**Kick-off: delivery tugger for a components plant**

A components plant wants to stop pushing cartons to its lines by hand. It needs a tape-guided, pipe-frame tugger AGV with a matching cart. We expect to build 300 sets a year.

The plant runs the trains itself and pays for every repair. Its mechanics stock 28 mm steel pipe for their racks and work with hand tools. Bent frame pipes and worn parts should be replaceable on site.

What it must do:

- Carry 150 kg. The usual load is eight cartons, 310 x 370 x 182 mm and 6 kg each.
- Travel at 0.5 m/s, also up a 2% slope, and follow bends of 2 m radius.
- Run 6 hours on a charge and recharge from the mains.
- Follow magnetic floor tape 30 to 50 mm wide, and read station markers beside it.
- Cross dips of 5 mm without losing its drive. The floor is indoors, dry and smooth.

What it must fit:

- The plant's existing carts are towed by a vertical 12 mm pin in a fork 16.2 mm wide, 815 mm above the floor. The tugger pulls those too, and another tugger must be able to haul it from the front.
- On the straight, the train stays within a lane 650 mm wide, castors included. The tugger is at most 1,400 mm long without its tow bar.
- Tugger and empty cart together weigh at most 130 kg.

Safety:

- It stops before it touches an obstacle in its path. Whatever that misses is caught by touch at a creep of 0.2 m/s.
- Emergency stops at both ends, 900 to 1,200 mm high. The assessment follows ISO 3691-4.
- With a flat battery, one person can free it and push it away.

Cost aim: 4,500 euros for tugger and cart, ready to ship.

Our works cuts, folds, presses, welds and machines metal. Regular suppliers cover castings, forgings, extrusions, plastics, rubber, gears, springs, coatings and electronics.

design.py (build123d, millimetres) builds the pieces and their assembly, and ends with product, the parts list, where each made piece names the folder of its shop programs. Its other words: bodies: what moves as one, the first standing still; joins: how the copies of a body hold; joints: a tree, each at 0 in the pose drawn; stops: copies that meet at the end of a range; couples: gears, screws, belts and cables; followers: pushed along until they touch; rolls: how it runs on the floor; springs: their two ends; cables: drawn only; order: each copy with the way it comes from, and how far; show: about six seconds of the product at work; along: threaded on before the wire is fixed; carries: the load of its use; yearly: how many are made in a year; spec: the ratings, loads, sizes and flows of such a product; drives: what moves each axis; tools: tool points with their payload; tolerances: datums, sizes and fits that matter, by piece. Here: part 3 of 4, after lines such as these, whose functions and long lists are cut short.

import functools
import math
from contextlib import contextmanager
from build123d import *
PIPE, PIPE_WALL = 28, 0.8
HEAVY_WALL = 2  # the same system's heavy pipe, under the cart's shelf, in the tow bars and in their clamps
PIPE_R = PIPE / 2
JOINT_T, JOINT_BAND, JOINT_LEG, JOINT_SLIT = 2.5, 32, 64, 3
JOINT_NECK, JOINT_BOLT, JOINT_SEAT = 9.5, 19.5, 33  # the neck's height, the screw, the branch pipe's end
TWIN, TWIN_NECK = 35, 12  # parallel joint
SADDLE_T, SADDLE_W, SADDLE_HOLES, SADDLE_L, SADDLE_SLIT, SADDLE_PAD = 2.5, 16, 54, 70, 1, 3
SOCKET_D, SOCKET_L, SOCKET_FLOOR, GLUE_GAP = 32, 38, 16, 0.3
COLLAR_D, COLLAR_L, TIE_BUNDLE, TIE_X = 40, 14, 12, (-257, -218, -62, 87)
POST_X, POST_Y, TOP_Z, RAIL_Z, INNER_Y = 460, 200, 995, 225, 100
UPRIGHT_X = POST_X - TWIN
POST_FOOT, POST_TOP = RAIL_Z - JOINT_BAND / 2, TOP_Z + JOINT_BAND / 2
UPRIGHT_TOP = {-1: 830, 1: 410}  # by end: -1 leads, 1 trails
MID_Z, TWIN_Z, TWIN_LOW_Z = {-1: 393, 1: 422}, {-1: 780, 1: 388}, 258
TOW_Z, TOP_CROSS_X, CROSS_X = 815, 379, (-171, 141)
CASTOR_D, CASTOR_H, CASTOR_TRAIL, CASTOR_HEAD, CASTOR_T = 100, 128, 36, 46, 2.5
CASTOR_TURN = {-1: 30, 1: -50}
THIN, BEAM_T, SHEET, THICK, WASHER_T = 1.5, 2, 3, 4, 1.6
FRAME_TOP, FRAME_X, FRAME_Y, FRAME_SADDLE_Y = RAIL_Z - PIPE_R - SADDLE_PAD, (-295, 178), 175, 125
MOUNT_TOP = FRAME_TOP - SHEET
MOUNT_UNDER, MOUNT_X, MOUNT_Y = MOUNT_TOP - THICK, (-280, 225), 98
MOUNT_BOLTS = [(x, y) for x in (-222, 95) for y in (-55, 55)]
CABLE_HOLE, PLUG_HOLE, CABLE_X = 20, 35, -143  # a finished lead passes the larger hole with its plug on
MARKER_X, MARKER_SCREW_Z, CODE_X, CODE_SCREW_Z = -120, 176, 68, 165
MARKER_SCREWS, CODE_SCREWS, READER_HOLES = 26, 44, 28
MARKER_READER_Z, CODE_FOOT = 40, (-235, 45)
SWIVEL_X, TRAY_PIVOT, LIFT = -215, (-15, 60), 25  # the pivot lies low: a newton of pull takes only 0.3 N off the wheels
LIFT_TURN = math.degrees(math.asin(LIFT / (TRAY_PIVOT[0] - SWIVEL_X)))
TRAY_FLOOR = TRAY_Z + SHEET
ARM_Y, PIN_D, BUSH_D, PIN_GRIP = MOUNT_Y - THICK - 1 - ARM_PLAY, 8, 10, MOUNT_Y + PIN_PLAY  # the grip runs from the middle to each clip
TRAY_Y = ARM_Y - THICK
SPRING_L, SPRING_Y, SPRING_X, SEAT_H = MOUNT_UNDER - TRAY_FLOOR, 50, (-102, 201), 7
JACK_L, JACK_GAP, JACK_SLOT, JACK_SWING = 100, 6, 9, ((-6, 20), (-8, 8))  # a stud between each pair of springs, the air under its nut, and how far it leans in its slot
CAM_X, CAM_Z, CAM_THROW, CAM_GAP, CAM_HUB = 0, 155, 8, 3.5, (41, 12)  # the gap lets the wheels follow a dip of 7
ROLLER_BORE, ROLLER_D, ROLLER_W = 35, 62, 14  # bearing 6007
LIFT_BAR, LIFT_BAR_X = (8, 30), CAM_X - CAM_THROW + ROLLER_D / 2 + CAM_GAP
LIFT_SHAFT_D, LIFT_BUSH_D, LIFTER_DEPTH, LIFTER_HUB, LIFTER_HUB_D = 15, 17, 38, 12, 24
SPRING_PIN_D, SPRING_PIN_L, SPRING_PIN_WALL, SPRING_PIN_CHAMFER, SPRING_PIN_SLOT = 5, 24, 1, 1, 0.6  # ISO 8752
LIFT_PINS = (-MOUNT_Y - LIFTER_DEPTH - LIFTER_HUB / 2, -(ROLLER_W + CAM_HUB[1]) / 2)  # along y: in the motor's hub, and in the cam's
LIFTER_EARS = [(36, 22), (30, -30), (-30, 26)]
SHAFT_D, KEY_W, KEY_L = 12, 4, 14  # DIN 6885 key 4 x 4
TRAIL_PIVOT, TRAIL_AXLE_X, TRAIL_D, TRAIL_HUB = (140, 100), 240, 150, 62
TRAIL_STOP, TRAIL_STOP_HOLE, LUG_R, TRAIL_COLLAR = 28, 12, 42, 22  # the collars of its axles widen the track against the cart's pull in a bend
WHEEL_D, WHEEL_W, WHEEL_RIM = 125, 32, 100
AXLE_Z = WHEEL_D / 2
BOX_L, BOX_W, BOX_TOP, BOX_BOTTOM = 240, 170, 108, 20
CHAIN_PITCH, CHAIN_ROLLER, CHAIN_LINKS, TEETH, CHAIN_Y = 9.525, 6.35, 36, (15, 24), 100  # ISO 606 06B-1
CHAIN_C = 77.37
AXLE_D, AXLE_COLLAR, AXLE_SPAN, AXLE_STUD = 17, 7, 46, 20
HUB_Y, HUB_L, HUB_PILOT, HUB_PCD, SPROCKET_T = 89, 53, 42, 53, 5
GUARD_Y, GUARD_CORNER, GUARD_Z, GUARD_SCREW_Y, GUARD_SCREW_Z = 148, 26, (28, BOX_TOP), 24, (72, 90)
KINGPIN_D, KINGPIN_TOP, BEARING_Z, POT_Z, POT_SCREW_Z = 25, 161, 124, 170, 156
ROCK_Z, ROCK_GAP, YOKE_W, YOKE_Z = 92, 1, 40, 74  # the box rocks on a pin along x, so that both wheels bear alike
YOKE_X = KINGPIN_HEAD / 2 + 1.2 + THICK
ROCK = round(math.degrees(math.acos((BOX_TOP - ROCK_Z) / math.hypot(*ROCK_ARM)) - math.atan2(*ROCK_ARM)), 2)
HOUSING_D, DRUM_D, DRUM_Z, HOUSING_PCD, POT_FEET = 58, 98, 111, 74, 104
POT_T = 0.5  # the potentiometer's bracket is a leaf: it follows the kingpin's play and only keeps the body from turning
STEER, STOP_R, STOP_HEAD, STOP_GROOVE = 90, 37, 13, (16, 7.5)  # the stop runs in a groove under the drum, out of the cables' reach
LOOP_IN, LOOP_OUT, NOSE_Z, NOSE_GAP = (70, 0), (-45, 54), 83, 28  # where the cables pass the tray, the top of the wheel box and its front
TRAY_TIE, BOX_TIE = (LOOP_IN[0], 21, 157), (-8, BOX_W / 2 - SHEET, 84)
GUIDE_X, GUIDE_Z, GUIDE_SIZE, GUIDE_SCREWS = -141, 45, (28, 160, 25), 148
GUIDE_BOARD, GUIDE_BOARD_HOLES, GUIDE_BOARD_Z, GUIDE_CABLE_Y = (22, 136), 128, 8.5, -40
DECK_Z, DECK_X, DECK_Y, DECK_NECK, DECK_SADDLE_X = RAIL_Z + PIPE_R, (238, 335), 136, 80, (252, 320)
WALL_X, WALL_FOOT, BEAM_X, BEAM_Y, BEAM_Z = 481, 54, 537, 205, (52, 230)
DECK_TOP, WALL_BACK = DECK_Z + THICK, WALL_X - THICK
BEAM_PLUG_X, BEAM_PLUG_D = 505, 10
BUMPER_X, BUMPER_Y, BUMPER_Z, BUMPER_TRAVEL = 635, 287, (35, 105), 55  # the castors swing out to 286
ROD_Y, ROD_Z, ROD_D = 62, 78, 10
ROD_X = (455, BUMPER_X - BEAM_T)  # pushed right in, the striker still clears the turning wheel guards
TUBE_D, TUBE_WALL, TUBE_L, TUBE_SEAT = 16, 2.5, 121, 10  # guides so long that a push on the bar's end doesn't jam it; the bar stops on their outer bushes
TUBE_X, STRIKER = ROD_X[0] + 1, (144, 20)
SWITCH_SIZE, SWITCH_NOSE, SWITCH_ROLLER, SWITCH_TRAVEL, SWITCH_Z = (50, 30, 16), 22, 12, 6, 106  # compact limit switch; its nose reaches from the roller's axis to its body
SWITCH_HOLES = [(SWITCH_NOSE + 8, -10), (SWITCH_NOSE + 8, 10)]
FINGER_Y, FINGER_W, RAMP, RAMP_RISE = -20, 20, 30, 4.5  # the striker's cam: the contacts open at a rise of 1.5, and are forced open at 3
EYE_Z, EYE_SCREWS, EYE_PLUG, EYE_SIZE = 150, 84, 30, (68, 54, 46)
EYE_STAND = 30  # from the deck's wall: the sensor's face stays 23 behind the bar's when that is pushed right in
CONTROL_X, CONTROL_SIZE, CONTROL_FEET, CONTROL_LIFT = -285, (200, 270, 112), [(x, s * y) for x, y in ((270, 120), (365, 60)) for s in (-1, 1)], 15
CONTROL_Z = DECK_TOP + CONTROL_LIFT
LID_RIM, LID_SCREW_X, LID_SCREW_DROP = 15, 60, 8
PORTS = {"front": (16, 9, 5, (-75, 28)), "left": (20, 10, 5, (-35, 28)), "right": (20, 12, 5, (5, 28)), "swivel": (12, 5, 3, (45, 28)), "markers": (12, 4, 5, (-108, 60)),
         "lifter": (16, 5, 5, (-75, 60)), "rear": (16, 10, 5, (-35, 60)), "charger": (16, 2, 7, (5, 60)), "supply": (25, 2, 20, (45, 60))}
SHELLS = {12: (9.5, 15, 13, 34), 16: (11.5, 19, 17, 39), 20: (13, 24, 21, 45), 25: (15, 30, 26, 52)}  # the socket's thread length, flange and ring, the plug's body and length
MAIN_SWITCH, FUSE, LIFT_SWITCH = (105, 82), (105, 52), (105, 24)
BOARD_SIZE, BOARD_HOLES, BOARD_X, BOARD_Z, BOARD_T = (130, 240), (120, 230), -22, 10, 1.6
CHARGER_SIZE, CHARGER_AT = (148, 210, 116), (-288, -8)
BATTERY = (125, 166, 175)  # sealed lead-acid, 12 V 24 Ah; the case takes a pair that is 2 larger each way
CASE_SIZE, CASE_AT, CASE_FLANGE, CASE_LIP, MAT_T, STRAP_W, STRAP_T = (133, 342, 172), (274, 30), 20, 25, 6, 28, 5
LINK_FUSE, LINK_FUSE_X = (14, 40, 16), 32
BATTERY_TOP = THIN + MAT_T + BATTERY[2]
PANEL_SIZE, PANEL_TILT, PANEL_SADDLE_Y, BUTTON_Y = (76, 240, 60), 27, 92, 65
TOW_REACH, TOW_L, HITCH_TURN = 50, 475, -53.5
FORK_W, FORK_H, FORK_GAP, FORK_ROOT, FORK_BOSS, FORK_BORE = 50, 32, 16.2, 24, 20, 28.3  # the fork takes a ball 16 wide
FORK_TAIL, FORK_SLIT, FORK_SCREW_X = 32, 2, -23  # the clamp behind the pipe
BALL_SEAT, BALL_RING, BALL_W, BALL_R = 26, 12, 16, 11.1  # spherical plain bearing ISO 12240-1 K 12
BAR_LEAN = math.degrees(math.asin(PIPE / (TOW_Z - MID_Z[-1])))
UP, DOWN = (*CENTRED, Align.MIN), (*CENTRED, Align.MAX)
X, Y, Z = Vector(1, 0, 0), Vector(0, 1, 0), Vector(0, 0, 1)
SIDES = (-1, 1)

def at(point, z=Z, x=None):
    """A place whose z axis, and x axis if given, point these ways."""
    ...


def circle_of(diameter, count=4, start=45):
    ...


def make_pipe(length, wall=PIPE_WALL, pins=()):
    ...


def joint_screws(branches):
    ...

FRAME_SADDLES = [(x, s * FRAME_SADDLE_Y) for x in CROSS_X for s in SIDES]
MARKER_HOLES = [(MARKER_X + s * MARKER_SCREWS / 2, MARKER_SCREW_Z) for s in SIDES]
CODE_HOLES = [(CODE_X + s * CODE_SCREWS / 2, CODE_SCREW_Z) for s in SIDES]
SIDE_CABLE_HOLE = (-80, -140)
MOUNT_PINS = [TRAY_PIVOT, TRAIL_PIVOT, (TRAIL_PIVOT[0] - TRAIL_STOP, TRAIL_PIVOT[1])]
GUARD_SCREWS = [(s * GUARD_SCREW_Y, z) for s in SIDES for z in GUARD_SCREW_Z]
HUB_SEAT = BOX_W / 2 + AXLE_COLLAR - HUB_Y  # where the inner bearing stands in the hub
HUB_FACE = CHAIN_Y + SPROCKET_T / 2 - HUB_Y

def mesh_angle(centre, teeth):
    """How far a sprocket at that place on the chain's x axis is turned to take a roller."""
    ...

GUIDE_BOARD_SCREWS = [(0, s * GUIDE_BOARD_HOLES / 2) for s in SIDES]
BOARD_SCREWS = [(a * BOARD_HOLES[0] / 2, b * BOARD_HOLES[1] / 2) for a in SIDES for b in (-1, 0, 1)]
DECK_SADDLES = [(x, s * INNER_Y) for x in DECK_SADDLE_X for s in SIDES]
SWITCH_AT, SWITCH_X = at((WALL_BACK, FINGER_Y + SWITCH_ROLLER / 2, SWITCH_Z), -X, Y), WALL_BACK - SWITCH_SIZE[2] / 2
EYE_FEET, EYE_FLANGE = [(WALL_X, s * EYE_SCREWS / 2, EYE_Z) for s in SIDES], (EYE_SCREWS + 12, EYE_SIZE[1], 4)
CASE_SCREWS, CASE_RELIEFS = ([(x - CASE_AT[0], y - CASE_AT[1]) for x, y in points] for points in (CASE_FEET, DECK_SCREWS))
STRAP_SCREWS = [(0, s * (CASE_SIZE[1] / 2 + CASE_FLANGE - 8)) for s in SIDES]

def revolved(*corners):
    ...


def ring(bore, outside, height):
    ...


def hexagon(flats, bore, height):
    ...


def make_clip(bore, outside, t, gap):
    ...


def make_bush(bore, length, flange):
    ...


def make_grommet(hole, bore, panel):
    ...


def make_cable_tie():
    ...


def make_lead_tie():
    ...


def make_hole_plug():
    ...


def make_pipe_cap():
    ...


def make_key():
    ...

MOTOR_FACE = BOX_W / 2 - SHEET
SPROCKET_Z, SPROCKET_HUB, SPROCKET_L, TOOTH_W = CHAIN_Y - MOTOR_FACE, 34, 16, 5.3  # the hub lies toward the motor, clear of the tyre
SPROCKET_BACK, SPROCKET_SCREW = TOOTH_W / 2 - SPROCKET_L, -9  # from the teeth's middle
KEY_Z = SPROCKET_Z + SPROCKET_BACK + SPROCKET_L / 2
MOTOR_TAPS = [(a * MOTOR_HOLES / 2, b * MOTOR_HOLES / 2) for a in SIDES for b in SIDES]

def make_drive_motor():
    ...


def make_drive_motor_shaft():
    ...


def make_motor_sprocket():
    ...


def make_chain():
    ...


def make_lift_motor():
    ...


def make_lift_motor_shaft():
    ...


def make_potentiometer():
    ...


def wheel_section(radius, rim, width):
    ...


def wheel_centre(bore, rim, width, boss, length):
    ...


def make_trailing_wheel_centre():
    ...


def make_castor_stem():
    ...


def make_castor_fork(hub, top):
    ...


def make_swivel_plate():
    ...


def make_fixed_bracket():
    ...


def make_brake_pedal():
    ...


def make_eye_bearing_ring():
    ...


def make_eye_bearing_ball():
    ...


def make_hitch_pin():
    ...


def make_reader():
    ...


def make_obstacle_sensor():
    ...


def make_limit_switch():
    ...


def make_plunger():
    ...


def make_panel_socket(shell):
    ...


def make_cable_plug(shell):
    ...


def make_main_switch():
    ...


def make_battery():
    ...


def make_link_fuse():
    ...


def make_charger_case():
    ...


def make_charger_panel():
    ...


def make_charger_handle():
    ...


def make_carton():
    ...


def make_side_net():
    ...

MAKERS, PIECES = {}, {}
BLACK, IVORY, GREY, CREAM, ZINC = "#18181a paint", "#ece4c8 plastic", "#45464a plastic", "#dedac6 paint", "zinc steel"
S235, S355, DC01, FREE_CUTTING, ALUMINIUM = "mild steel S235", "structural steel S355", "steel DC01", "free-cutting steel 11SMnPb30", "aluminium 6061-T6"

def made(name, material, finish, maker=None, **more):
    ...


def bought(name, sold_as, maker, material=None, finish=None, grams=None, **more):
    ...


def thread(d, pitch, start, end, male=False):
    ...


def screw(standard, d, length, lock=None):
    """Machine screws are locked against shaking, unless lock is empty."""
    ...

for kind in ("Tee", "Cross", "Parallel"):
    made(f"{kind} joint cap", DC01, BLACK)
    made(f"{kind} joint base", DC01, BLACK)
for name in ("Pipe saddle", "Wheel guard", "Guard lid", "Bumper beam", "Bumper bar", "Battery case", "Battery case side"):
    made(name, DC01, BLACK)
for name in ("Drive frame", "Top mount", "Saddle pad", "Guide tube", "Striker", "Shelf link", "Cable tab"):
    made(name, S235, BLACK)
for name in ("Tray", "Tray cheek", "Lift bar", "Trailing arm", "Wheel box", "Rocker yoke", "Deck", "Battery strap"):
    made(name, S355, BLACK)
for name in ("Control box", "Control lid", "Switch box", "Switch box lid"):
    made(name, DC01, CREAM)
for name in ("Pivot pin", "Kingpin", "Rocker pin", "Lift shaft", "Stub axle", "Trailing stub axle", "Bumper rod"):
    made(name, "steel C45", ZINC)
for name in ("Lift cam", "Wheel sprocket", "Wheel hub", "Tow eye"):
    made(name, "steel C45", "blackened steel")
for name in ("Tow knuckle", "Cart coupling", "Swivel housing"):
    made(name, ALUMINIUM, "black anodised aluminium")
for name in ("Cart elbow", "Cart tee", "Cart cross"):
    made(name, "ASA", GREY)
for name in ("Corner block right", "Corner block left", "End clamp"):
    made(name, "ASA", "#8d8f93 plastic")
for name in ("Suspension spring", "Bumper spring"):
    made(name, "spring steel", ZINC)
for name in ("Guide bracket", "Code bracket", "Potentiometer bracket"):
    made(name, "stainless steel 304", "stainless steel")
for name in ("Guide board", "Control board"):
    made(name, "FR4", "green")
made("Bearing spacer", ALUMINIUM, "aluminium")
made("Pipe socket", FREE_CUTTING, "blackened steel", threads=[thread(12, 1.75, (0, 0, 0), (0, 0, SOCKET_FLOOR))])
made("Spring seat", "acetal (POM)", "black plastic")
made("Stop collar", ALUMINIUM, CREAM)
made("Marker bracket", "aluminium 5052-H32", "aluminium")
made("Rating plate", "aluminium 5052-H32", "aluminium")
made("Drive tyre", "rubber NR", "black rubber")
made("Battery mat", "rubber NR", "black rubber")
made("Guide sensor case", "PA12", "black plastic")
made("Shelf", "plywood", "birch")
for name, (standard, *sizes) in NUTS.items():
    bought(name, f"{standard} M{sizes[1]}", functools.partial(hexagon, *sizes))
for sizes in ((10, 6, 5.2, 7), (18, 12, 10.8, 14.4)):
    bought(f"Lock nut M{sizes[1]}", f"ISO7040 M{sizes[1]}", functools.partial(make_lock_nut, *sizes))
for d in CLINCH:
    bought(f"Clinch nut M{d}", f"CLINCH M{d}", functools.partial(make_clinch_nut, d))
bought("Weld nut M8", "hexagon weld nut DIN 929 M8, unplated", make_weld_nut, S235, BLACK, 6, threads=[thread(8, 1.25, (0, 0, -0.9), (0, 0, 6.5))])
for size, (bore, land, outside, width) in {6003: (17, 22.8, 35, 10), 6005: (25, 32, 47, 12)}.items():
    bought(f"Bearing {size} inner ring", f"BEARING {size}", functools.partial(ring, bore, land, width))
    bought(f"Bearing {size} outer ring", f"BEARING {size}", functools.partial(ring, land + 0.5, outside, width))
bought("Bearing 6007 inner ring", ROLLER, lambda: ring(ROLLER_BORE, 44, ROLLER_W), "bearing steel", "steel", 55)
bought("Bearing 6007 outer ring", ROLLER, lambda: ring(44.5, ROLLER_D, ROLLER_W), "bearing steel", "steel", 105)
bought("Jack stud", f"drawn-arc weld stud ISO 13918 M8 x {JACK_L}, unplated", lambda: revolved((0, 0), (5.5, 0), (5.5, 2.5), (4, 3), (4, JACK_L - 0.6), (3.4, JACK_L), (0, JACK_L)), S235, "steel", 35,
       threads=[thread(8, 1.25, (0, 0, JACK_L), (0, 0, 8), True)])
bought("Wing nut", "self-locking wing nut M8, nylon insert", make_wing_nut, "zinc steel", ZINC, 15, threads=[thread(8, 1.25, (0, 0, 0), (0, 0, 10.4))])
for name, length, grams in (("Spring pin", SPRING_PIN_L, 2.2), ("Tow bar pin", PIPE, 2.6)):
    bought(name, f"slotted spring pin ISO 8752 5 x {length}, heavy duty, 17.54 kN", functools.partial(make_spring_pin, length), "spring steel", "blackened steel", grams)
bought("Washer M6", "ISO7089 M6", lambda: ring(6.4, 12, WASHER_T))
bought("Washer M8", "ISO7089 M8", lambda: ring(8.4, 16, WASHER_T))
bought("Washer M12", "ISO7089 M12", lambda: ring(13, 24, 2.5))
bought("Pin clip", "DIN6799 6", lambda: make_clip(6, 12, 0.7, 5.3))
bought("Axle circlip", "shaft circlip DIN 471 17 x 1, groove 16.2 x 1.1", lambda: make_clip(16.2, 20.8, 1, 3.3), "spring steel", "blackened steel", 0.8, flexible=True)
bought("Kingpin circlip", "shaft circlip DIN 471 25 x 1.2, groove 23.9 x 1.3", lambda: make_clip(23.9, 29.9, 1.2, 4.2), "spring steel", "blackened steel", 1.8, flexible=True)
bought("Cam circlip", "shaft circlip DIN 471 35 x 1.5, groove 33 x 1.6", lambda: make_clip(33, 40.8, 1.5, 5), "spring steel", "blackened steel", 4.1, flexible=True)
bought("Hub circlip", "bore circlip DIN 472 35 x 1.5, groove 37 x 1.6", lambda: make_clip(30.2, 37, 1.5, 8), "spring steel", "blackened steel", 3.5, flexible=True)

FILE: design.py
bought("Housing circlip", "bore circlip DIN 472 47 x 1.75, groove 49.5 x 1.85", lambda: make_clip(40.7, 49.5, 1.75, 10), "spring steel", "blackened steel", 7.5, flexible=True)
LINED_STRIP = "mild steel strip with sintered bronze and PTFE lining"
bought("Pivot bush", "flanged composite bush 8 x 10 x 5.5, flange 15", lambda: make_bush(8, 5.5, 15), LINED_STRIP, "tin-plated steel", 1.9)
bought("Rod bush", "flanged composite bush 10 x 12 x 7, flange 18", lambda: make_bush(10, 7, 18), LINED_STRIP, "tin-plated steel", 3)
bought("Lift bush", "flanged composite bush 15 x 17 x 9, flange 23", lambda: make_bush(LIFT_SHAFT_D, 9, 23), LINED_STRIP, "tin-plated steel", 4.8)
for name, hole, bore, panel in (("Grommet", CABLE_HOLE, 15, SHEET), ("Deck grommet", CABLE_HOLE, 15, THICK), ("Large grommet", PLUG_HOLE, 28, SHEET), ("Mount grommet", PLUG_HOLE, 28, THICK)):  # each is slit, and goes over its cables
    bought(name, f"rubber grommet {hole} x {bore} x {panel}", functools.partial(make_grommet, hole, bore, panel), "rubber", "black rubber", round(hole / 10), flexible=True)
bought("Small grommet", "rubber grommet 10 x 7 x 1.5", lambda: make_grommet(10, 7, THIN), "rubber", "black rubber", 0.5, flexible=True)
bought("Cable tie", "nylon cable tie 4.8 wide, 220 N", make_cable_tie, "PA6", "black plastic", 1, flexible=True)
bought("Lead tie", "nylon cable tie 4.8 x 120, 220 N", make_lead_tie, "PA6", "black plastic", 0.7, flexible=True)
bought("Hole plug", f"snap-in hole plug {BEAM_PLUG_D} for {SHEET} mm sheet, yellow", make_hole_plug, "LDPE", "#e8d030 plastic", 0.4, flexible=True)
for name, finish in (("Pipe cap", IVORY), ("Cart pipe cap", GREY)):
    bought(name, f"ribbed tube plug for 28 mm pipe, {'grey' if finish == GREY else 'ivory'}", make_pipe_cap, "LDPE", finish, 3, flexible=True)
bought("Key", f"parallel key DIN 6885 A 4 x 4 x {KEY_L}", make_key, "steel C45", "steel", 1.7)
bought("Box spacer", "spacer sleeve 12 x 6.4 x 15", lambda: ring(6.4, 12, CONTROL_LIFT), "aluminium", "aluminium", 3.3)
bought("Sensor spacer", f"spacer sleeve 8 x 4.3 x {EYE_STAND}", lambda: ring(4.3, 8, EYE_STAND), "aluminium", "aluminium", 2.9)
bought("Board standoff", f"STANDOFF M3x{BOARD_Z}", lambda: ring(3, 4.2, BOARD_Z))

DRIVE_MOTOR = "brushed DC gear motor 24 V 60 W 3.5 A, 3100 rpm, gearhead 25:1, 124 rpm, 4 N m, with encoder and spring brake 0.2 N m"
bought("Drive motor", DRIVE_MOTOR, make_drive_motor, "steel and aluminium", "grey paint", 2300, threads=[thread(5, 0.8, (*p, 0), (*p, -12)) for p in MOTOR_TAPS])
bought("Drive motor shaft", DRIVE_MOTOR, make_drive_motor_shaft, "steel C45", "steel", 65)
LIFT_MOTOR = "worm gear motor 24 V 30 W 2 A, 8 rpm, 15 N m, self-locking, hollow shaft 15, with absolute encoder on its output"
bought("Lift motor", LIFT_MOTOR, make_lift_motor, "steel and zinc", "#8e9490 paint", 1200)
bought("Lift motor shaft", LIFT_MOTOR, make_lift_motor_shaft, "steel C45", "steel", 95)
bought("Motor sprocket", f"sprocket 06B-1, 15 teeth, hub {SPROCKET_HUB} faced to {SPROCKET_L} long, bore 12, keyway 4", make_motor_sprocket, "steel C45", "steel", 120,
       threads=[thread(5, 0.8, (0, SPROCKET_HUB / 2, SPROCKET_SCREW), (0, SHAFT_D / 2, SPROCKET_SCREW))])
bought("Chain", f"roller chain 06B-1, simplex, {CHAIN_LINKS} pitches", make_chain, "steel", "blackened steel", 140)
POT = "long-life angle potentiometer 24 mm, 10k, conductive plastic, shaft 6 x 25, bush M8"
bought("Steering potentiometer", POT, make_potentiometer, "zinc steel", ZINC, 20, threads=[thread(8, 0.75, (0, 0, 1), (0, 0, 8), True)])
bought("Potentiometer shaft", POT, lambda: revolved((0, -6), (3, -6), (3, 25), (0, 25)), "aluminium", "aluminium", 2.2)
for name, d, pitch, flats, high in (("Potentiometer nut", 8, 0.75, 11, 2.5), ("Switch nut", 12, 1, 14, 2.5), ("Small socket nut", 16, 1, 18, 3), ("Socket nut", 20, 1, 23, 3),
                                    ("Large socket nut", 25, 1, 29, 3), ("Button nut", 22, 1.5, 26, 5)):
    bought(name, f"panel nut M{d} x {pitch}", functools.partial(hexagon, flats, d, high), "nickel brass", "nickel", round((0.866 * flats ** 2 - math.pi * d ** 2 / 4) * high * 0.0085, 1), threads=[thread(d, pitch, (0, 0, 0), (0, 0, high))])

TRAILING = "rubber wheel 150 x 32, bore 17, ball-bearing, 130 kg"
bought("Trailing wheel centre", TRAILING, make_trailing_wheel_centre, "zinc steel", ZINC, 380)
bought("Trailing wheel tyre", TRAILING, lambda: wheel_section(TRAIL_D / 2, TRAIL_HUB / 2, WHEEL_W), "rubber", "black rubber", 520)
STEM = "swivel castor, stem 100 x 24, M12 x 25, 70 kg"
bought("Castor stem", STEM, make_castor_stem, "zinc steel", ZINC, 82, threads=[thread(12, 1.75, (0, 0, 0), (0, 0, 25), True)])
bought("Castor fork", STEM, lambda: make_castor_fork(30, -5.2), "zinc steel", "chrome", 170)
bought("Castor wheel centre", STEM, lambda: wheel_centre(8.2, 38, 24, 10, 29.6), "zinc steel", ZINC, 110)
bought("Castor tyre", STEM, lambda: wheel_section(CASTOR_D / 2, 38, 24), "rubber", "#a9aaa4 rubber", 95)
BRAKED, FIXED = "swivel castor with brake, 100 x 32 rubber, plate 100 x 85, 100 kg", "fixed castor, rubber 100 x 32, plate 100 x 85, 100 kg"
bought("Cart castor plate", BRAKED, make_swivel_plate, "zinc steel", "blackened steel", 230)
bought("Cart castor fork", BRAKED, lambda: make_castor_fork(36, -8.2), "zinc steel", "blackened steel", 230)
bought("Brake pedal", BRAKED, make_brake_pedal, "PA6", "#e8a020 plastic", 45)
bought("Fixed castor bracket", FIXED, make_fixed_bracket, "zinc steel", "blackened steel", 330)
for name, sold_as in (("Cart castor wheel", BRAKED), ("Fixed castor wheel", FIXED)):
    bought(name, sold_as, lambda: wheel_section(CASTOR_D / 2, 38, 32) + wheel_centre(8.2, 38, 30, 10, 35.6), "rubber", "black rubber", 230)

BALL = f"spherical plain bearing ISO 12240-1 K, 12 x {BALL_SEAT} x {BALL_W}, PTFE lined"
bought("Eye bearing ring", BALL, make_eye_bearing_ring, "steel", "steel", 17)
bought("Eye bearing ball", BALL, make_eye_bearing_ball, "bearing steel", "chrome", 26)
bought("Hitch pin", f"detent pin 12 x {FORK_H} with ring and spring-loaded ball, stainless", make_hitch_pin, "stainless steel 304", "stainless steel", 52)
bought("Marker sensor", "magnetic marker sensor 24 V, NPN output", make_reader, "PBT", "black plastic", 30)
bought("Obstacle sensor", "infrared obstacle sensor 24 V 2 W, 3 m range, with an output for its slow field and a fail-safe contact for its stop field", make_obstacle_sensor, "ABS", "black plastic", 220)
LIMIT_SWITCH = "safety limit switch 50 x 30 x 16 with cross roller plunger, 2 NC with positive opening to EN 60947-5-1, 24 V 3 A"
bought("Bumper switch", LIMIT_SWITCH, make_limit_switch, "zinc alloy", "black paint", 75)
bought("Bumper switch plunger", LIMIT_SWITCH, make_plunger, "stainless steel 304", "stainless steel", 12)
STOP = "mushroom emergency stop for a 22 mm hole, latching, 2 NC with positive opening, 24 V 3 A"
bought("Emergency stop body", STOP, lambda: revolved((0, -13), (11, -13), (11, 0), (14.75, 0), (14.75, 9), (12, 11), (7, 11), (7, 18), (0, 18)), "PA6", "black plastic", 14, threads=[thread(22, 1.5, (0, 0, -13), (0, 0, 0), True)])
bought("Emergency stop head", STOP, lambda: revolved((0, 18), (12, 18), (12, 26), (15.5, 27), (15.5, 35, 4), (0, 36)), "PA6", "red plastic", 9)
bought("Emergency stop contacts", STOP, lambda: Box(28, 30, 34, align=DOWN), "PA6", "grey plastic", 17)
bought("Start button", "push button 22 mm, momentary, flush, green, 24 V ring lamp, 1 NO", lambda: revolved((0, -26), (9, -26), (9, -14), (11, -14), (11, 0), (12.5, 0), (12.5, 1), (11, 2), (8, 2), (8, 3), (0, 3)),
       "PA6", "green plastic", 20, threads=[thread(22, 1.5, (0, 0, -14), (0, 0, 0), True)])
bought("Warning buzzer", "flashing buzzer 22 mm, red LED, 24 V 20 mA, 80 dB", lambda: revolved((0, -42), (10, -42), (10, -27), (11, -27), (11, 0), (14.5, 0), (14.5, 4), (13, 4), (13, 14, 3), (0, 14)),
       "PC", "red plastic", 18, threads=[thread(22, 1.5, (0, 0, -27), (0, 0, 0), True)])
bought("Blanking plug", "screw-in blanking plug for a 22 mm hole", lambda: revolved((0, -12), (11, -12), (11, 0), (14, 0), (14, 2, 1.5), (0, 2)), "PA6", CREAM.replace("paint", "plastic"), 5,
       threads=[thread(22, 1.5, (0, 0, -12), (0, 0, 0), True)])
for port, (shell, poles, amps, _) in PORTS.items():
    front, kind = SHELLS[shell][0], f"{poles} pins, keyed, {amps} A a pin"
    bought(f"{port.title()} socket", f"GX{shell} aviation connector, {shell} mm panel socket, {kind}", functools.partial(make_panel_socket, shell), "zinc alloy", "nickel", round(shell ** 2 / 20),
           threads=[thread(shell, 1, (0, 0, 0), (0, 0, front), True)])
    bought(f"{port.title()} plug", f"GX{shell} aviation plug, {kind}", functools.partial(make_cable_plug, shell), "zinc alloy", "nickel", round(shell ** 2 / 12), threads=[thread(shell, 1, (0, 0, 5.5), (0, 0, front))])
for name, amps in (("Main switch", 25), ("Lift switch", 3)):
    bought(name, f"toggle switch M12, SPST on-off, 24 V {amps} A, with boot", make_main_switch, "phenolic", "black plastic", 30, threads=[thread(12, 1, (0, 0, 0), (0, 0, 11), True)])
bought("Fuse holder", "panel fuse holder M12 with fuse 15 A 32 V", lambda: revolved((0, -38), (5, -38), (5, -12), (6, -12), (6, 0), (8, 0), (8, 3), (7, 3), (7, 13, 1.5), (0, 13)), "phenolic", "black plastic", 12,
       threads=[thread(12, 1, (0, 0, -12), (0, 0, 0), True)])
bought("Battery", "sealed lead-acid battery 12 V 24 Ah, 166 x 125 x 175", make_battery, "ABS and lead", "#232326 plastic", 8000)
bought("Battery fuse", "in-line blade fuse holder with cap and fuse 20 A 32 V", make_link_fuse, "PVC", "black plastic", 14)
CHARGER = "mains charger for 24 V lead-acid batteries, 4 A"
bought("Charger case", CHARGER, make_charger_case, "steel", "#35599c paint", 3800)
bought("Charger panel", CHARGER, make_charger_panel, "ABS", "black plastic", 170)
bought("Charger handle", CHARGER, make_charger_handle, "ABS", "black plastic", 25)
bought("Carton", "carton of goods 310 x 370 x 182", make_carton, "card", "#c9b27c card", 6000, prop=True)
bought("Side net", "webbing net 725 x 620, with eight buckled loops for 28 mm pipe", make_side_net, "polyester", "black plastic", 200, flexible=True)


# ---------------------------------------------------------------- assembly, in the order of the work

PLACES, BODIES, ORDER, JOINS, JOINTS, STOPPED, SPRINGS, FOLLOWERS, PIPES = {}, {"frame": []}, [], [], [], [], [], [], []
here = {"frame": Location(), "body": "frame", "steps": ORDER}


def xyz(v):
    return [round(c, 4) + 0 for c in Vector(v)]


def point(*p):
    """A point of the present frame, in the product's."""
    return xyz((here["frame"] * Pos(*p)).position)


def toward(v, place=Location()):
    place = here["frame"] * place
    return xyz((place * Pos(Vector(v))).position - place.position)


@contextmanager
def working(frame=Location(), body=None, group=None, way=Z, travel=300, first=()):
    """Work in another frame or on another body; a group is built aside, and then comes from that way, after the first moves from there if any are given."""
    before, came = dict(here), {"path": [toward(move) for move in (Vector(way) * travel, *first)]} if first else {"from": toward(way), "travel": travel}
    here.update(frame=before["frame"] * frame, body=body or before["body"], steps=[] if group else before["steps"])
    yield
    if group:
        before["steps"] += [{"group": group, "steps": here["steps"]}, {"put": ["@" + group], **came}]
    here.update(before)


def copy(name, place=Location(), body=None):
    PLACES.setdefault(name, []).append(here["frame"] * place)
    BODIES.setdefault(body or here["body"], []).append(f"{name}-{len(PLACES[name])}")
    return f"{name}-{len(PLACES[name])}"


def step(copies, way=Z, travel=40, **more):
    here["steps"].append({"put": list(copies), "from": toward(way), "travel": travel, **more})
    return copies


def put(name, *places, way=None, own=Z, travel=None, body=None, first=None, **more):
    """Copies that come from a way of the present frame, or else from their own axis, after a first move from there if one is given."""
    travel, steps = travel or PIECES[name].get("length", 10) + 5, {}
    copies = [copy(name, place, body) for place in places or [Location()]]
    for c, place in zip(copies, places or [Location()]):
        steps.setdefault(tuple(toward(way) if way else toward(own, place)), []).append(c)
    here["steps"] += [{"put": cs, **({"path": [xyz(Vector(came) * travel), toward(first)]} if first else {"from": list(came), "travel": travel}), **more} for came, cs in steps.items()]
    return copies if len(copies) > 1 else copies[0]


def join(kind, a, *others):
    JOINS.extend([a, b, kind] for b in others)


def joint(name, on, moves, place, axis, kind="hinge", **more):
    JOINTS.append({"name": name, "type": kind, "on": on, "moves": moves, "at": point(*place), "axis": toward(axis), **more})


def stop(name, value, a, b):
    STOPPED.append({"joint": name, "at": round(value, 2), "between": [a, b]})


def pipe(name, a, b, inset=0, finish=IVORY, way=Z, travel=40, wall=PIPE_WALL, pin=0):
    """pin: how far from each end it has a cross hole, if it has any."""
    a, b = Vector(a), Vector(b)
    along, length = (b - a).normalized(), round((b - a).length - 2 * inset, 1)
    made(name, S235, finish, functools.partial(make_pipe, length, wall, (pin, length - pin) if pin else ()))
    PIPES.append((put(name, at(a + along * inset, along), way=way, travel=travel), Vector(point(*a + along * inset)), Vector(point(*b - along * inset))))
    return PIPES[-1][0]


def pipe_at(place, *p):
    """The pipe whose axis passes through this point of a piece."""
    p = (here["frame"] * place * Pos(*p)).position
    return next(name for name, a, b in PIPES if (p - a).length + (p - b).length - (a - b).length < 0.01)


def bolted(bolt, nut, grip, *heads, reach=None, first=None):
    """Screws whose heads bear at these places, and their nuts behind the grip."""
    put(bolt, *heads, travel=reach)
    put(nut, *[p * at((0, 0, -grip), -Z) for p in heads], travel=45 if first else 9, first=first)

def clinch(d, sheet, *places):
    join("press", sheet, *put(f"Clinch nut M{d}", *places, travel=4))


def clamp(kind, *places):
    """Pressed joints, each with its screw heads toward its own z; gives the caps. A screw draws its cap onto the tapped base; the nut behind the base locks it and shares its load."""
    branches = {"Tee": (1,), "Cross": SIDES, "Parallel": ()}[kind]
    neck = (JOINT_NECK if branches else TWIN_NECK) + JOINT_T
    for part, flip in (("base", Rot(180, 0, 0)), ("cap", Location())):
        halves = put(f"{kind} joint {part}", *[p * flip for p in places], travel=16)
        for half, p in zip(halves, places):
            join("clamp", half, *[pipe_at(p, x, 0, 0) for x in ([0] + [s * 50 for s in branches] if branches else [s * TWIN / 2 for s in SIDES])])
    bolted(screw("ISO7380", 6, 30 if branches else 35, lock=""), "Nut M6", 2 * neck, *[p * Pos(x, 0, neck) for p in places for x in joint_screws(branches)])
    return halves


def rail(name, a, b, heads, finish=IVORY, wall=PIPE_WALL):
    """A pipe between two others, and the places of its two tee joints."""
    a, b = Vector(a), Vector(b)
    pipe(name, a, b, JOINT_SEAT, finish, heads, wall=wall)
    return [at(a, heads, b - a), at(b, heads, a - b)]


def saddles(places, plates, grip, bolt=None, reach=None, first=None):
    """Saddles whose screws come through the grip and are locked by a nut; each one's plate is the other half of its clamp."""
    for place, plate, strap in zip(places, plates, put("Pipe saddle", *places, travel=35, first=first)):
        gripped = pipe_at(place, 0, 0, PIPE_R)
        join("clamp", gripped, *[half for half in (strap, plate) if [gripped, half, "clamp"] not in JOINS])
    heads = [place * at((s * SADDLE_HOLES / 2, 0, -grip), -Z) for place in places for s in SIDES]
    bolted(bolt or screw("ISO7380", 6, 16, lock=""), "Nut M6", grip + SADDLE_SLIT + SADDLE_T, *heads, reach=reach, first=first)


def grommets(name, panel, *places):
    fitted = put(name, *places)
    join("snap", panel, *(fitted if len(places) > 1 else [fitted]))


def tie(name, place, *holders):
    strap = copy(name, place)
    here["steps"].append({"put": [strap], "in_place": "tied"})
    join("tie", strap, *holders)


def bushes(name, housing, *places):
    fitted = put(name, *places, travel=10)
    join("press", housing, *(fitted if len(places) > 1 else [fitted]))


def spring_seats(*places):
    put("Spring seat", *places)
    put(screw("ISO7380", 3, 10), *[p * Pos(0, 0, SEAT_H) for p in places])


def bearing(size, place, inner, outer, way):
    return step([copy(f"Bearing {size} inner ring", place, inner), copy(f"Bearing {size} outer ring", place, outer)], way, 60)


def stub_axle(name, place, wall):
    put(name, place, travel=22)
    put("Washer M12", place * at((0, 0, -wall), -Z), travel=20)
    put("Nut M12, thread lock", place * at((0, 0, -wall - 2.5), -Z), travel=18)


END, SIDE = {-1: "front", 1: "rear"}, {-1: "left", 1: "right"}
KNUCKLE = {1: at((POST_X, 0, TOW_Z), Z, X), -1: Pos(-POST_X, 0, TOW_Z) * Rot(0, BAR_LEAN - 90, 0) * Rot(0, 0, 180)}
TURN_END = {1: Location(), -1: Rot(0, 0, 180)}
found = {}


def swing_to(post_y, post_r):
    """How far a tow bar swings before it lies against a post."""
    return round(math.degrees(math.atan2(post_y, -TOW_REACH) - math.asin((post_r + PIPE_R) / math.hypot(post_y, TOW_REACH))), 1)


def build_cage():
    with working(group="base"):
        for s in SIDES:
            for e in SIDES:
                pipe(f"{END[e].title()} upright", (e * UPRIGHT_X, s * POST_Y, CASTOR_H + SOCKET_FLOOR), (e * UPRIGHT_X, s * POST_Y, UPRIGHT_TOP[e]))
            clamp("Tee", *rail("Lower rail", (-UPRIGHT_X, s * POST_Y, RAIL_Z), (UPRIGHT_X, s * POST_Y, RAIL_Z), s * Y))
        clamp("Tee", *[p for x in CROSS_X for p in rail("Cross rail", (x, -POST_Y, RAIL_Z), (x, POST_Y, RAIL_Z), -Z)])
    for e in SIDES:
        x = e * POST_X
        with working(group=f"{END[e]} frame", way=e * X, travel=60):
            tees = rail("Tow rail", (x, -POST_Y, TOW_Z), (x, POST_Y, TOW_Z), e * X, wall=HEAVY_WALL)
            with working(body="front knuckle" if e < 0 else None):
                knuckle = put("Tow knuckle", KNUCKLE[e], way=Y, travel=200)
                put(screw("ISO4762", 8, 30, lock="nylon patch"), KNUCKLE[e] * Pos(FORK_SCREW_X, 0, FORK_H / 2 + 0.3 * (e < 0)))  # it sets the bar in use level; slackened, it lets the bar hang inside the bumper
                if e > 0:
                    join("clamp", knuckle, PIPES[-1][0])
            collars = [at((x, s * (FORK_W / 2 + 0.3), TOW_Z), s * Y, Z) for s in SIDES]
            put("Stop collar", *collars, travel=150)
            put(screw("ISO4026", 5, 6), *[p * at((PIPE_R + 6, 0, COLLAR_L / 2), X) for p in collars])
            for s in SIDES:
                pipe("Post", (x, s * POST_Y, POST_FOOT), (x, s * POST_Y, POST_TOP), way=s * Y)
            found["tow joints", e] = clamp("Tee", *tees, *[p for z in (RAIL_Z, MID_Z[e]) for p in rail("Cross rail", (x, -POST_Y, z), (x, POST_Y, z), e * X)])[:2]
        clamp("Parallel", *[at((x - e * TWIN / 2, s * POST_Y, z), s * Y) for s in SIDES for z in (TWIN_LOW_Z, TWIN_Z[e])])
    spans = (-POST_X, *CROSS_X, POST_X)
    for y in (-INNER_Y, INNER_Y):
        for name, a, b in zip(("Front", "Middle", "Rear"), spans, spans[1:]):
            pipe(f"{name} inner rail", (a, y, RAIL_Z), (b, y, RAIL_Z), JOINT_SEAT)
    clamp("Tee", *[at((e * POST_X, s * INNER_Y, RAIL_Z), -Z, -e * X) for e in SIDES for s in SIDES])
    clamp("Cross", *[at((x, s * INNER_Y, RAIL_Z), -Z) for x in CROSS_X for s in SIDES])
    clamp("Tee", *[p for s in SIDES for p in rail("Top rail", (-POST_X, s * POST_Y, TOP_Z), (POST_X, s * POST_Y, TOP_Z), s * Y)])
    clamp("Tee", *[p for e in SIDES for p in rail("Cross rail", (e * TOP_CROSS_X, -POST_Y, TOP_Z), (e * TOP_CROSS_X, POST_Y, TOP_Z), Z)])
    caps = [p for e in SIDES for s in SIDES for p in (Pos(e * POST_X, s * POST_Y, POST_TOP), at((e * POST_X, s * POST_Y, POST_FOOT), -Z), Pos(e * UPRIGHT_X, s * POST_Y, UPRIGHT_TOP[e]))]
    for cap, p in zip(put("Pipe cap", *caps), caps):
        join("press", cap, pipe_at(p, 0, 0, -5))


def build_castor(name, on, head, fork, wheel, turn, extra=None):
    """A swivel castor under the present frame's origin."""
    with working(Rot(0, 0, turn)):
        axle = (CASTOR_TRAIL, 0, CASTOR_D / 2 - CASTOR_H)
        parts = [copy(piece, body=name) for piece in fork] + [copy(piece, at(axle, Y), name + " wheel") for piece in wheel]
        joint(name, on, name, (0, 0, 0), Z)
        joint(name + " wheel", name, name + " wheel", axle, -Y)
    step([copy(head), *parts], -Z, 30)


def build_castors():
    for e in SIDES:
        for s in SIDES:
            with working(Pos(e * UPRIGHT_X, s * POST_Y, CASTOR_H)):
                join("glue", put("Pipe socket", own=-Z, travel=25), pipe_at(Location(), 0, 0, 30))
                build_castor(f"{END[e]} {SIDE[s]} castor", "frame", "Castor stem", ["Castor fork"], ["Castor wheel centre", "Castor tyre"], CASTOR_TURN[e])  # the stem is screwed in with thread lock


def build_bumper(e):
    name, rods = f"{END[e]} bumper", [s * ROD_Y for s in SIDES]
    with working(TURN_END[e], group=f"{END[e]} deck", way=(e, 0, 0.15), travel=60):
        deck = put("Deck")
        if e < 0:
            clinch(6, deck, *[at((*p, DECK_Z), -Z) for p in CONTROL_FEET])
        tubes = put("Guide tube", *[at((TUBE_X, y, ROD_Z), X) for y in rods], travel=30)
        beam = put("Bumper beam", way=X, travel=120)
        join("weld", deck, beam, *tubes)  # MIG, between wall and beam, before the powder coat
        join("weld", beam, *tubes)
        for tube, y in zip(tubes, rods):
            inner, outer = put("Rod bush", at((TUBE_X, y, ROD_Z), -X), at((TUBE_X + TUBE_L, y, ROD_Z), X), travel=8)
            join("press", tube, inner, outer)
        grommets("Deck grommet", deck, at((WALL_BACK, 0, EYE_Z), -X))
        grommets("Hole plug", beam, Pos(BEAM_PLUG_X, 0, BEAM_Z[1]))
        put("Sensor spacer", *[at(p, X) for p in EYE_FEET], travel=60)
        put("Obstacle sensor", at((WALL_X + EYE_STAND, 0, EYE_Z), X), travel=60)
        put(screw("ISO7380", 4, 40), *[at(p, X) * Pos(0, 0, EYE_STAND + EYE_FLANGE[2]) for p in EYE_FEET], travel=60)
        for spring, y in zip(put("Bumper spring", *[at((BEAM_X, y, ROD_Z), X) for y in rods], travel=55), rods):
            SPRINGS.append({"copy": spring, "from": ["frame", point(BEAM_X, y, ROD_Z)], "to": [name, point(ROD_X[1], y, ROD_Z)]})
        with working(body=name):
            put("Bumper rod", *[at((ROD_X[0], y, ROD_Z), X) for y in rods], travel=185)
            bar = put("Bumper bar", way=X, travel=70)
            put(screw("ISO7380", 6, 10), *[at((BUMPER_X, y, ROD_Z), X) for y in rods])
            striker = put("Striker", way=-X, travel=80)
            put(screw("ISO7380", 6, 12), *[at((ROD_X[0] - THICK, y, ROD_Z), -X) for y in rods])
        plunger = step([copy("Bumper switch", SWITCH_AT), copy("Bumper switch plunger", SWITCH_AT, name + " switch")], Z, 15)[1]
        put(screw("ISO7380", 4, 20), *[SWITCH_AT * Pos(*p, SWITCH_SIZE[2]) for p in SWITCH_HOLES])
        joint(name, "frame", name, (BUMPER_X, 0, ROD_Z), -X, "slide", range=[0, BUMPER_TRAVEL])
        stop(name, 0, striker, inner)
        stop(name, BUMPER_TRAVEL, bar, outer)
        joint(name + " switch", "frame", name + " switch", (SWITCH_X, FINGER_Y + SWITCH_ROLLER / 2, SWITCH_Z), Y, "slide", range=[0, SWITCH_TRAVEL])
        FOLLOWERS.append({"joint": name + " switch", "between": [plunger, striker], "toward": -1})
    with working(TURN_END[e]):
        saddles([at((*p, DECK_Z), -Z, Y) for p in DECK_SADDLES], [deck] * 4, THICK)


def build_wheel(s):
    """The left wheel with its motor and chain; the right one is the same, turned half round."""
    wheel, motor = f"{SIDE[s]} wheel", f"{SIDE[s]} motor"
    with working(Rot(0, 0, 0 if s < 0 else 180)):
        face = at((-CHAIN_C, -MOTOR_FACE, AXLE_Z), -Y)
        spindle = face * Rot(0, 0, mesh_angle(0, TEETH[0]))
        stub_axle("Stub axle", at((0, -BOX_W / 2, AXLE_Z), -Y), SHEET)
        found["drive", s] = step([copy("Drive motor", face), copy("Drive motor shaft", spindle, motor)], -Z, 90)
        put(screw("ISO4017", 5, 12), *[face * Pos(*p, SHEET) for p in MOTOR_TAPS])  # a spanner reaches them behind chain and wheel
        with working(spindle, motor):
            put("Key", Pos(0, 0, KEY_Z), own=-X)
            small = put("Motor sprocket", Pos(0, 0, SPROCKET_Z), travel=25)
            put(screw("ISO4026", 5, 10), at((0, SHAFT_D / 2 + 10, SPROCKET_Z + SPROCKET_SCREW), Y))
        with working(at((0, -HUB_Y, AXLE_Z), -Y) * Rot(0, 0, mesh_angle(CHAIN_C, TEETH[1])), wheel, wheel + " set", -Y, 60):
            hub = put("Wheel hub")
            found["tyre", s] = put("Drive tyre", Pos(0, 0, HUB_L - WHEEL_W / 2), travel=40)
            join("glue", hub, found["tyre", s])  # it is vulcanised onto the hub
            join("press", hub, bearing(6003, Pos(0, 0, HUB_SEAT), "wheel box", wheel, Z)[1])
            put("Bearing spacer", Pos(0, 0, HUB_SEAT + 10), travel=45)
            join("press", hub, bearing(6003, Pos(0, 0, HUB_SEAT + AXLE_SPAN - 10), "wheel box", wheel, Z)[1])
            put("Hub circlip", Pos(0, 0, HUB_SEAT + AXLE_SPAN + 0.05))
            large = put("Wheel sprocket", Pos(0, 0, HUB_FACE - SPROCKET_T), own=-Z)
            put(screw("ISO4762", 5, 12), *[at((*p, HUB_FACE - SPROCKET_T), -Z) for p in circle_of(HUB_PCD)])
        put("Axle circlip", at((0, -BOX_W / 2 - AXLE_COLLAR - AXLE_SPAN - 0.05, AXLE_Z), -Y))
        chain = put("Chain", at((-CHAIN_C, -CHAIN_Y, AXLE_Z), -Y), in_place="threaded")
        found["couple", s] = {"follows": motor, "drive": wheel, "between": [small, large], "belt": chain}
        with working(group=f"{SIDE[s]} guard", travel=18, first=[-140 * Y]):  # it lifts over the tyre
            join("weld", put("Wheel guard"), put("Guard lid", Pos(0, 0, GUARD_Z[1])))
    joint(wheel, "wheel box", wheel, (0, s * CHAIN_Y, AXLE_Z), -Y)
    joint(motor, "wheel box", motor, (s * CHAIN_C, s * CHAIN_Y, AXLE_Z), -Y)


def build_wheel_box():
    box = put("Wheel box")
    yoke = put("Rocker yoke", own=-Z, travel=90)
    join("weld", box, yoke)
    clinch(5, box, *[at((e * (BOX_L / 2 - SHEET), y, z), -e * X) for e in SIDES for y, z in GUARD_SCREWS])
    bushes("Pivot bush", yoke, *[at((e * (YOKE_X - THICK), 0, ROCK_Z), -e * X) for e in SIDES])
    with working(body="kingpin"):
        kingpin = put("Kingpin", travel=30)
        put("Rocker pin", at((0, 0, ROCK_Z), X), way=-X, travel=58)
        put(screw("ISO4026", 6, 6), at((0, 0, ROCK_Z - PIN_D / 2 - 6), -Z))
    grommets("Large grommet", box, Pos(*LOOP_OUT, BOX_TOP))
    grommets("Grommet", box, at((-BOX_L / 2, 0, NOSE_Z), -X))
    tie("Lead tie", at(BOX_TIE, X, -Y), box)
    found["stop screw"] = put(screw("ISO4762", 8, 12), Pos(0, -STOP_R, BOX_TOP))
    put("Nut M8", at((0, -STOP_R, BOX_TOP - SHEET), -Z))
    joint("rock", "kingpin", "wheel box", (0, 0, ROCK_Z), X, range=[-ROCK, ROCK], after={"lift cam": 180})  # the floor rocks it
    for s in SIDES:
        stop("rock", s * ROCK, box, kingpin)
    for s in SIDES:
        build_wheel(s)
    with working(group="guide sensor", way=-X, travel=40):
        floor = GUIDE_Z - GUIDE_SIZE[2]
        put("Guide sensor case", Pos(GUIDE_X, 0, floor))
        put("Guide board", Pos(GUIDE_X, 0, floor + GUIDE_BOARD_Z), travel=20)
        put(screw("TAPPING", 2.9, 9.5), *[Pos(GUIDE_X, y, floor + GUIDE_BOARD_Z + BOARD_T) for _, y in GUIDE_BOARD_SCREWS], travel=22)
        put("Guide bracket", travel=30)
        put(screw("TAPPING", 2.9, 9.5), *[Pos(GUIDE_X, s * GUIDE_SCREWS / 2, GUIDE_Z + THIN) for s in SIDES])
        grommets("Small grommet", "Guide bracket-1", Pos(GUIDE_X, GUIDE_CABLE_Y, GUIDE_Z + THIN))
    put(screw("ISO7380", 5, 8), *[at((e * (BOX_L / 2 + THIN * (2 if e < 0 else 1)), y, z), e * X) for e in SIDES for y, z in GUARD_SCREWS])


def build_swivel():
    with working(body="wheel box"):
        build_wheel_box()
    with working(body="tray", group="swivel", travel=55):
        tray = put("Tray")
        with working(Pos(-SWIVEL_X, 0, 0)):
            cheeks = [put("Tray cheek", at((0, y, 0), -Y), way=s * Y) for s, y in zip(SIDES, (-TRAY_Y, ARM_Y))]
            found["lift bar"] = put("Lift bar", at((LIFT_BAR_X + LIFT_BAR[0] / 2, TRAY_Y, CAM_Z), -Y), way=Z, travel=40)
            join("weld", tray, *cheeks, put("Jack stud", Pos(SPRING_X[0], 0, TRAY_FLOOR)))
            join("weld", found["lift bar"], *cheeks)
            for s, cheek in zip(SIDES, cheeks):
                bushes("Pivot bush", cheek, at((TRAY_PIVOT[0], s * ARM_Y, TRAY_PIVOT[1]), s * Y))
        tab = put("Cable tab", at((TRAY_TIE[0], TRAY_TIE[1] + SHEET, TRAY_FLOOR), -Y), way=Z)
        join("weld", tray, tab)
        housing = put("Swivel housing", own=-Z, travel=25)
        put(screw("ISO7380", 6, 10), *[Pos(*p, TRAY_FLOOR) for p in circle_of(HOUSING_PCD)])
        for z in (12, 0):
            join("press", housing, bearing(6005, Pos(0, 0, BEARING_Z + z), "kingpin", "tray", -Z)[1])
        put("Housing circlip", at((0, 0, BEARING_Z - 0.05), -Z))
        grommets("Large grommet", tray, Pos(*LOOP_IN, TRAY_FLOOR))
        tie("Lead tie", at(TRAY_TIE, Z, -Y), tab)
        spring_seats(*[Pos(SPRING_X[0] - SWIVEL_X, s * SPRING_Y, TRAY_FLOOR) for s in SIDES])
    put("Kingpin circlip", Pos(0, 0, BEARING_Z + 24.05), body="kingpin", travel=20)
    with working(body="tray"):
        with working(group="angle sensor", travel=30):
            put("Potentiometer bracket")
            step([copy("Steering potentiometer", at((0, 0, POT_Z), -Z)), copy("Potentiometer shaft", at((0, 0, POT_Z), -Z), "kingpin")], Z, 30)
            put("Washer M8", at((0, 0, POT_Z - POT_T), -Z), travel=26)
            put("Potentiometer nut", at((0, 0, POT_Z - POT_T - WASHER_T), -Z), travel=26)
        put(screw("ISO7380", 3, 4), *[Pos(0, s * POT_FEET / 2, TRAY_FLOOR + POT_T) for s in SIDES])
    put(screw("ISO4026", 4, 4), at((7, 0, POT_SCREW_Z), X), body="kingpin", travel=30, first=50 * Z)
    joint("steering", "tray", "kingpin", (0, 0, BEARING_Z), Z, range=[-STEER, STEER])  # it has no motor: the two wheels turn it by their difference in speed
    for s in SIDES:
        stop("steering", s * STEER, found["stop screw"], housing)


def build_drive():
    with working(Pos(SWIVEL_X, 0, 0)):
        build_swivel()
    px, pz = TRAIL_PIVOT
    with working(body="trailing arm", group="trailing axle"):
        arm = put("Trailing arm", Pos(px, 0, pz))
        join("weld", arm, put("Jack stud", Pos(SPRING_X[1], 0, TRAY_FLOOR)))
        bushes("Pivot bush", arm, *[at((px, s * ARM_Y, pz), s * Y) for s in SIDES])
        spring_seats(*[Pos(SPRING_X[1], s * SPRING_Y, TRAY_FLOOR) for s in SIDES])
        for s in SIDES:
            wheel, axle = f"{SIDE[s]} trailing wheel", at((TRAIL_AXLE_X, s * ARM_Y, TRAIL_D / 2), s * Y)
            stub_axle("Trailing stub axle", axle, THICK)
            found["trailing", s] = step([copy(f"Trailing wheel {part}", axle * Pos(0, 0, TRAIL_COLLAR + AXLE_SPAN / 2), wheel) for part in ("centre", "tyre")], s * Y, 55)[1]
            put("Axle circlip", axle * Pos(0, 0, TRAIL_COLLAR + AXLE_SPAN + 0.05))
            joint(wheel, "trailing arm", wheel, axle.position, -Y)
    for x, body in zip(SPRING_X, ("tray", "trailing arm")):
        for s, spring in zip(SIDES, put("Suspension spring", *[Pos(x, s * SPRING_Y, TRAY_FLOOR) for s in SIDES])):
            SPRINGS.append({"copy": spring, "from": [body, point(x, s * SPRING_Y, TRAY_FLOOR)], "to": ["frame", point(x, s * SPRING_Y, MOUNT_UNDER)]})
    with working(group="lifter", travel=150):
        mount = put("Top mount")
        join("weld", mount, *put("Weld nut M8", *[at((*p, MOUNT_UNDER), -Z) for p in MOUNT_BOLTS]))
        bushes("Lift bush", mount, *[at((CAM_X, s * (MOUNT_Y - THICK), CAM_Z), -s * Y) for s in SIDES])
        grommets("Mount grommet", mount, Pos(CABLE_X, 0, MOUNT_TOP))
        spring_seats(*[at((x, s * SPRING_Y, MOUNT_UNDER), -Z) for x in SPRING_X for s in SIDES])
        flange = at((CAM_X, -MOUNT_Y, CAM_Z), Y)
        found["lifter"] = step([copy("Lift motor", flange), copy("Lift motor shaft", flange, "lift cam")], -Y, 35)
        put(screw("ISO7380", 6, 10), *[at((CAM_X + x, -MOUNT_Y - 6, CAM_Z + z), -Y) for x, z in LIFTER_EARS])
        with working(at((CAM_X, 0, CAM_Z), Y, -X), "lift cam"):
            with working(group="cam", way=-Y, travel=120):
                cam = put("Lift cam")
                inner, roller = bearing(6007, Pos(CAM_THROW, 0, -ROLLER_W / 2), "lift cam", "lift roller", Z)
                join("press", cam, inner)
                put("Cam circlip", Pos(CAM_THROW, 0, ROLLER_W / 2 + 0.05))
            shaft = put("Lift shaft", travel=260)
            for hub, z in zip((found["lifter"][1], cam), LIFT_PINS):
                join("press", put("Spring pin", at((0, SPRING_PIN_L / 2, z), Y, Z), travel=35), shaft, hub)
    # The wing nuts draw the springs down until the pins slide in, and are then backed off. Run down by hand, the front one raises the drive wheels without power
    for x, body in zip(SPRING_X, ("tray", "trailing arm")):
        put("Wing nut", at((x, 0, MOUNT_TOP + JACK_GAP), Z, Y), body=body, travel=50)
    put("Pivot pin", *[at((x, 0, z), Y) for x, z in MOUNT_PINS], travel=215)
    put("Pin clip", *[at((x, s * (PIN_GRIP + 0.02), z), s * Y, Z) for x, z in MOUNT_PINS for s in SIDES], own=-X, travel=10)
    joint("lift cam", "frame", "lift cam", (CAM_X, 0, CAM_Z), Y, range=[0, 180])
    joint("lift roller", "lift cam", "lift roller", (CAM_X - CAM_THROW, 0, CAM_Z), Y)
    joint("lift", "frame", "tray", (TRAY_PIVOT[0], 0, TRAY_PIVOT[1]), Y, range=[0, round(LIFT_TURN + 0.5, 1)])  # from the floor upward; in a dip it sinks 2 degrees more, onto the roller
    FOLLOWERS.append({"joint": "lift", "between": [found["lift bar"], roller], "toward": -1})
    swing = round(math.degrees(2 * math.asin((TRAIL_STOP_HOLE - PIN_D + 0.05) / 4 / TRAIL_STOP)), 2)
    joint("trailing arm", "frame", "trailing arm", (px, 0, pz), -Y, range=[0, swing])  # from the floor upward; in a dip it sinks as far, onto the same pin
    stop("trailing arm", swing, arm, "Pivot pin-3")


def build_underside():
    with working(group="drive frame", way=-Z, travel=60):
        frame = put("Drive frame")
        join("glue", frame, put("Rating plate", at((-26, -FRAME_Y, 157), -Y)))
        grommets("Large grommet", frame, Pos(*SIDE_CABLE_HOLE, FRAME_TOP))
        clinch(5, frame, *[at((x, SHEET - FRAME_Y, z), Y) for x, z in MARKER_HOLES + CODE_HOLES])
        marker = at((MARKER_X, -FRAME_Y, MARKER_SCREW_Z), -Y)
        put("Marker bracket", marker)
        put("Code bracket", Pos(CODE_X, 0, 0), way=-Y)
        put(screw("ISO7380", 5, 8), *[at((x, -FRAME_Y - t, z), -Y) for holes, t in ((MARKER_HOLES, SHEET), (CODE_HOLES, BEAM_T)) for x, z in holes])
        readers = [marker * Pos(0, MARKER_READER_Z - MARKER_SCREW_Z, SHEET), at((CODE_X, *CODE_FOOT), -Z)]
        put("Marker sensor", *readers)
        for p, t in zip(readers, (SHEET, BEAM_T)):
            bolted(screw("ISO7380", 4, 20), "Nut M4", 12 + t, *[p * Pos(s * READER_HOLES / 2, 0, 12) for s in SIDES])
        pads = put("Saddle pad", *[Pos(*p, FRAME_TOP) for p in FRAME_SADDLES])
    saddles([Pos(*p, FRAME_TOP + SADDLE_PAD) for p in FRAME_SADDLES], pads, SHEET + SADDLE_PAD)
    with working(group="drive unit", way=-Z, travel=260):
        build_drive()
    put(screw("ISO4017", 8, 16), *[Pos(*p, FRAME_TOP) for p in MOUNT_BOLTS])


def inner_nut(name, place, clear, rise):
    """A nut behind a 1.5 mm panel whose outer face is place's z = 0: it is lowered into the open box, and then run on."""
    nut = copy(name, place * at((0, 0, -THIN), -Z))
    here["steps"].append({"put": [nut], "path": [toward(-clear * Z, place), toward(rise * Z)]})


PANEL_NUTS = {12: "Switch nut", 16: "Small socket nut", 20: "Socket nut", 25: "Large socket nut"}


def build_control_box():
    length, width, height = CONTROL_SIZE
    feet = [(-x, y) for x, y in CONTROL_FEET]
    put("Box spacer", *[Pos(*p, DECK_TOP) for p in feet])
    with working(Pos(CONTROL_X, 0, CONTROL_Z), group="control box", travel=30):
        box = put("Control box")
        join("press", box, *put("Board standoff", *[Pos(BOARD_X + x, y, 0) for x, y in BOARD_SCREWS], own=-Z))
        wall = lambda y, z: at((length / 2, y, z), X)
        for port, (shell, *_, place) in PORTS.items():
            put(f"{port.title()} socket", wall(*place) * Pos(0, 0, -THIN), own=-Z, travel=18)
            put(PANEL_NUTS[shell], wall(*place))
        for name, place in (("Lift switch", LIFT_SWITCH), ("Main switch", MAIN_SWITCH)):
            put(name, wall(*place) * Pos(0, 0, -THIN), own=-Z, travel=28)
            put("Switch nut", wall(*place), travel=26)
        put("Fuse holder", wall(*FUSE), travel=42)
        inner_nut("Switch nut", wall(*FUSE), 40, 80)
    put(screw("ISO7380", 6, 25), *[Pos(*p, CONTROL_Z + THIN) for p in feet], travel=140)
    with working(Pos(CONTROL_X, 0, CONTROL_Z)):
        put("Control board", Pos(BOARD_X, 0, BOARD_Z), travel=110)
        put(screw("ISO7380", 3, 6), *[Pos(BOARD_X + x, y, BOARD_Z + BOARD_T) for x, y in BOARD_SCREWS], travel=115)
        lid = put("Control lid", at((0, 0, height + 2 * THIN), -Z), own=-Z, travel=20)
        put(screw("TAPPING", 2.9, 9.5), *[at((a * LID_SCREW_X, s * (width / 2 + THIN + 0.1), height - LID_SCREW_DROP), s * Y) for a in SIDES for s in SIDES])
        for port, (*_, place) in PORTS.items():
            put(f"{port.title()} plug", wall(*place) * Pos(0, 0, -THIN))
    charger = step([copy(f"Charger {part}", Pos(*CHARGER_AT, CONTROL_Z + height + 2 * THIN)) for part in ("case", "panel", "handle")])
    join("rests", charger[0], lid)


def build_battery():
    with working(Pos(*CASE_AT, DECK_TOP)):
        with working(group="battery pack", travel=20):
            case = put("Battery case")
            clinch(6, case, *[Pos(*p, THIN) for p in CASE_SCREWS])
            join("weld", case, *put("Battery case side", *[at((s * CASE_SIZE[0] / 2, 0, CASE_SIZE[2]), s * X, s * Y) for s in SIDES]))  # spot welds, before the powder coat
            join("glue", case, put("Battery mat", Pos(0, 0, THIN), travel=180))
            batteries = [put("Battery", Pos(0, s * (BATTERY[1] / 2 + 0.15), THIN + MAT_T), travel=180) for s in SIDES]
            join("rests", put("Battery fuse", Pos(LINK_FUSE_X, 0, BATTERY_TOP)), *batteries)  # its two stiff leads keep it there
            put("Battery strap", travel=50)
            bolted(screw("ISO7380", 5, 12), "Nut M5", STRAP_T + THIN, *[Pos(*p, BATTERY_TOP + STRAP_T) for p in STRAP_SCREWS])
        put(screw("ISO4017", 6, 10), *[at((*p, -THICK), -Z) for p in CASE_SCREWS])  # from below, so that the pack comes off whole


PANEL_AT = Pos(TOP_CROSS_X, 0, TOP_Z) * Rot(0, PANEL_TILT, 0) * at((PIPE_R + SADDLE_PAD, 0, 0), X, Z)


def build_switch_box(e):
    height, width, depth = PANEL_SIZE
    with working(TURN_END[e] * PANEL_AT):
        seats = [Pos(0, s * PANEL_SADDLE_Y, -SADDLE_PAD) for s in SIDES]
        pads = put("Saddle pad", *seats)
        with working(group=f"{END[e]} switch box", travel=30):
            box = put("Switch box")
            top = lambda y: at((height / 2, y, depth / 2), X)
            near, far = top(e * BUTTON_Y), top(-e * BUTTON_Y)
            step([copy("Emergency stop body", near), copy("Emergency stop head", near)], X, 20)
            inner_nut("Button nut", near, 14, 50)
            put("Emergency stop contacts", near * Pos(0, 0, -13), way=Z, travel=50)
            for name, place, clear in (("Start button", top(0), 27), ("Warning buzzer", far, 43) if e < 0 else ("Blanking plug", far, 13)):
                put(name, place, travel=clear + 3)
                inner_nut("Button nut", place, clear, 50)
            grommets("Small grommet", box, at((-height / 2, -BUTTON_Y, depth / 2), -X))
        saddles([p * at((0, 0, 0), -Z) for p in seats], pads, THIN + SADDLE_PAD, reach=75)
        found["lid", e] = put("Switch box lid", at((0, 0, depth + 2 * THIN), -Z), own=-Z, travel=20)
        put(screw("TAPPING", 2.9, 9.5), *[at((a * 18, s * (width / 2 + THIN + 0.1), depth - LID_SCREW_DROP), s * Y) for a in SIDES for s in SIDES])
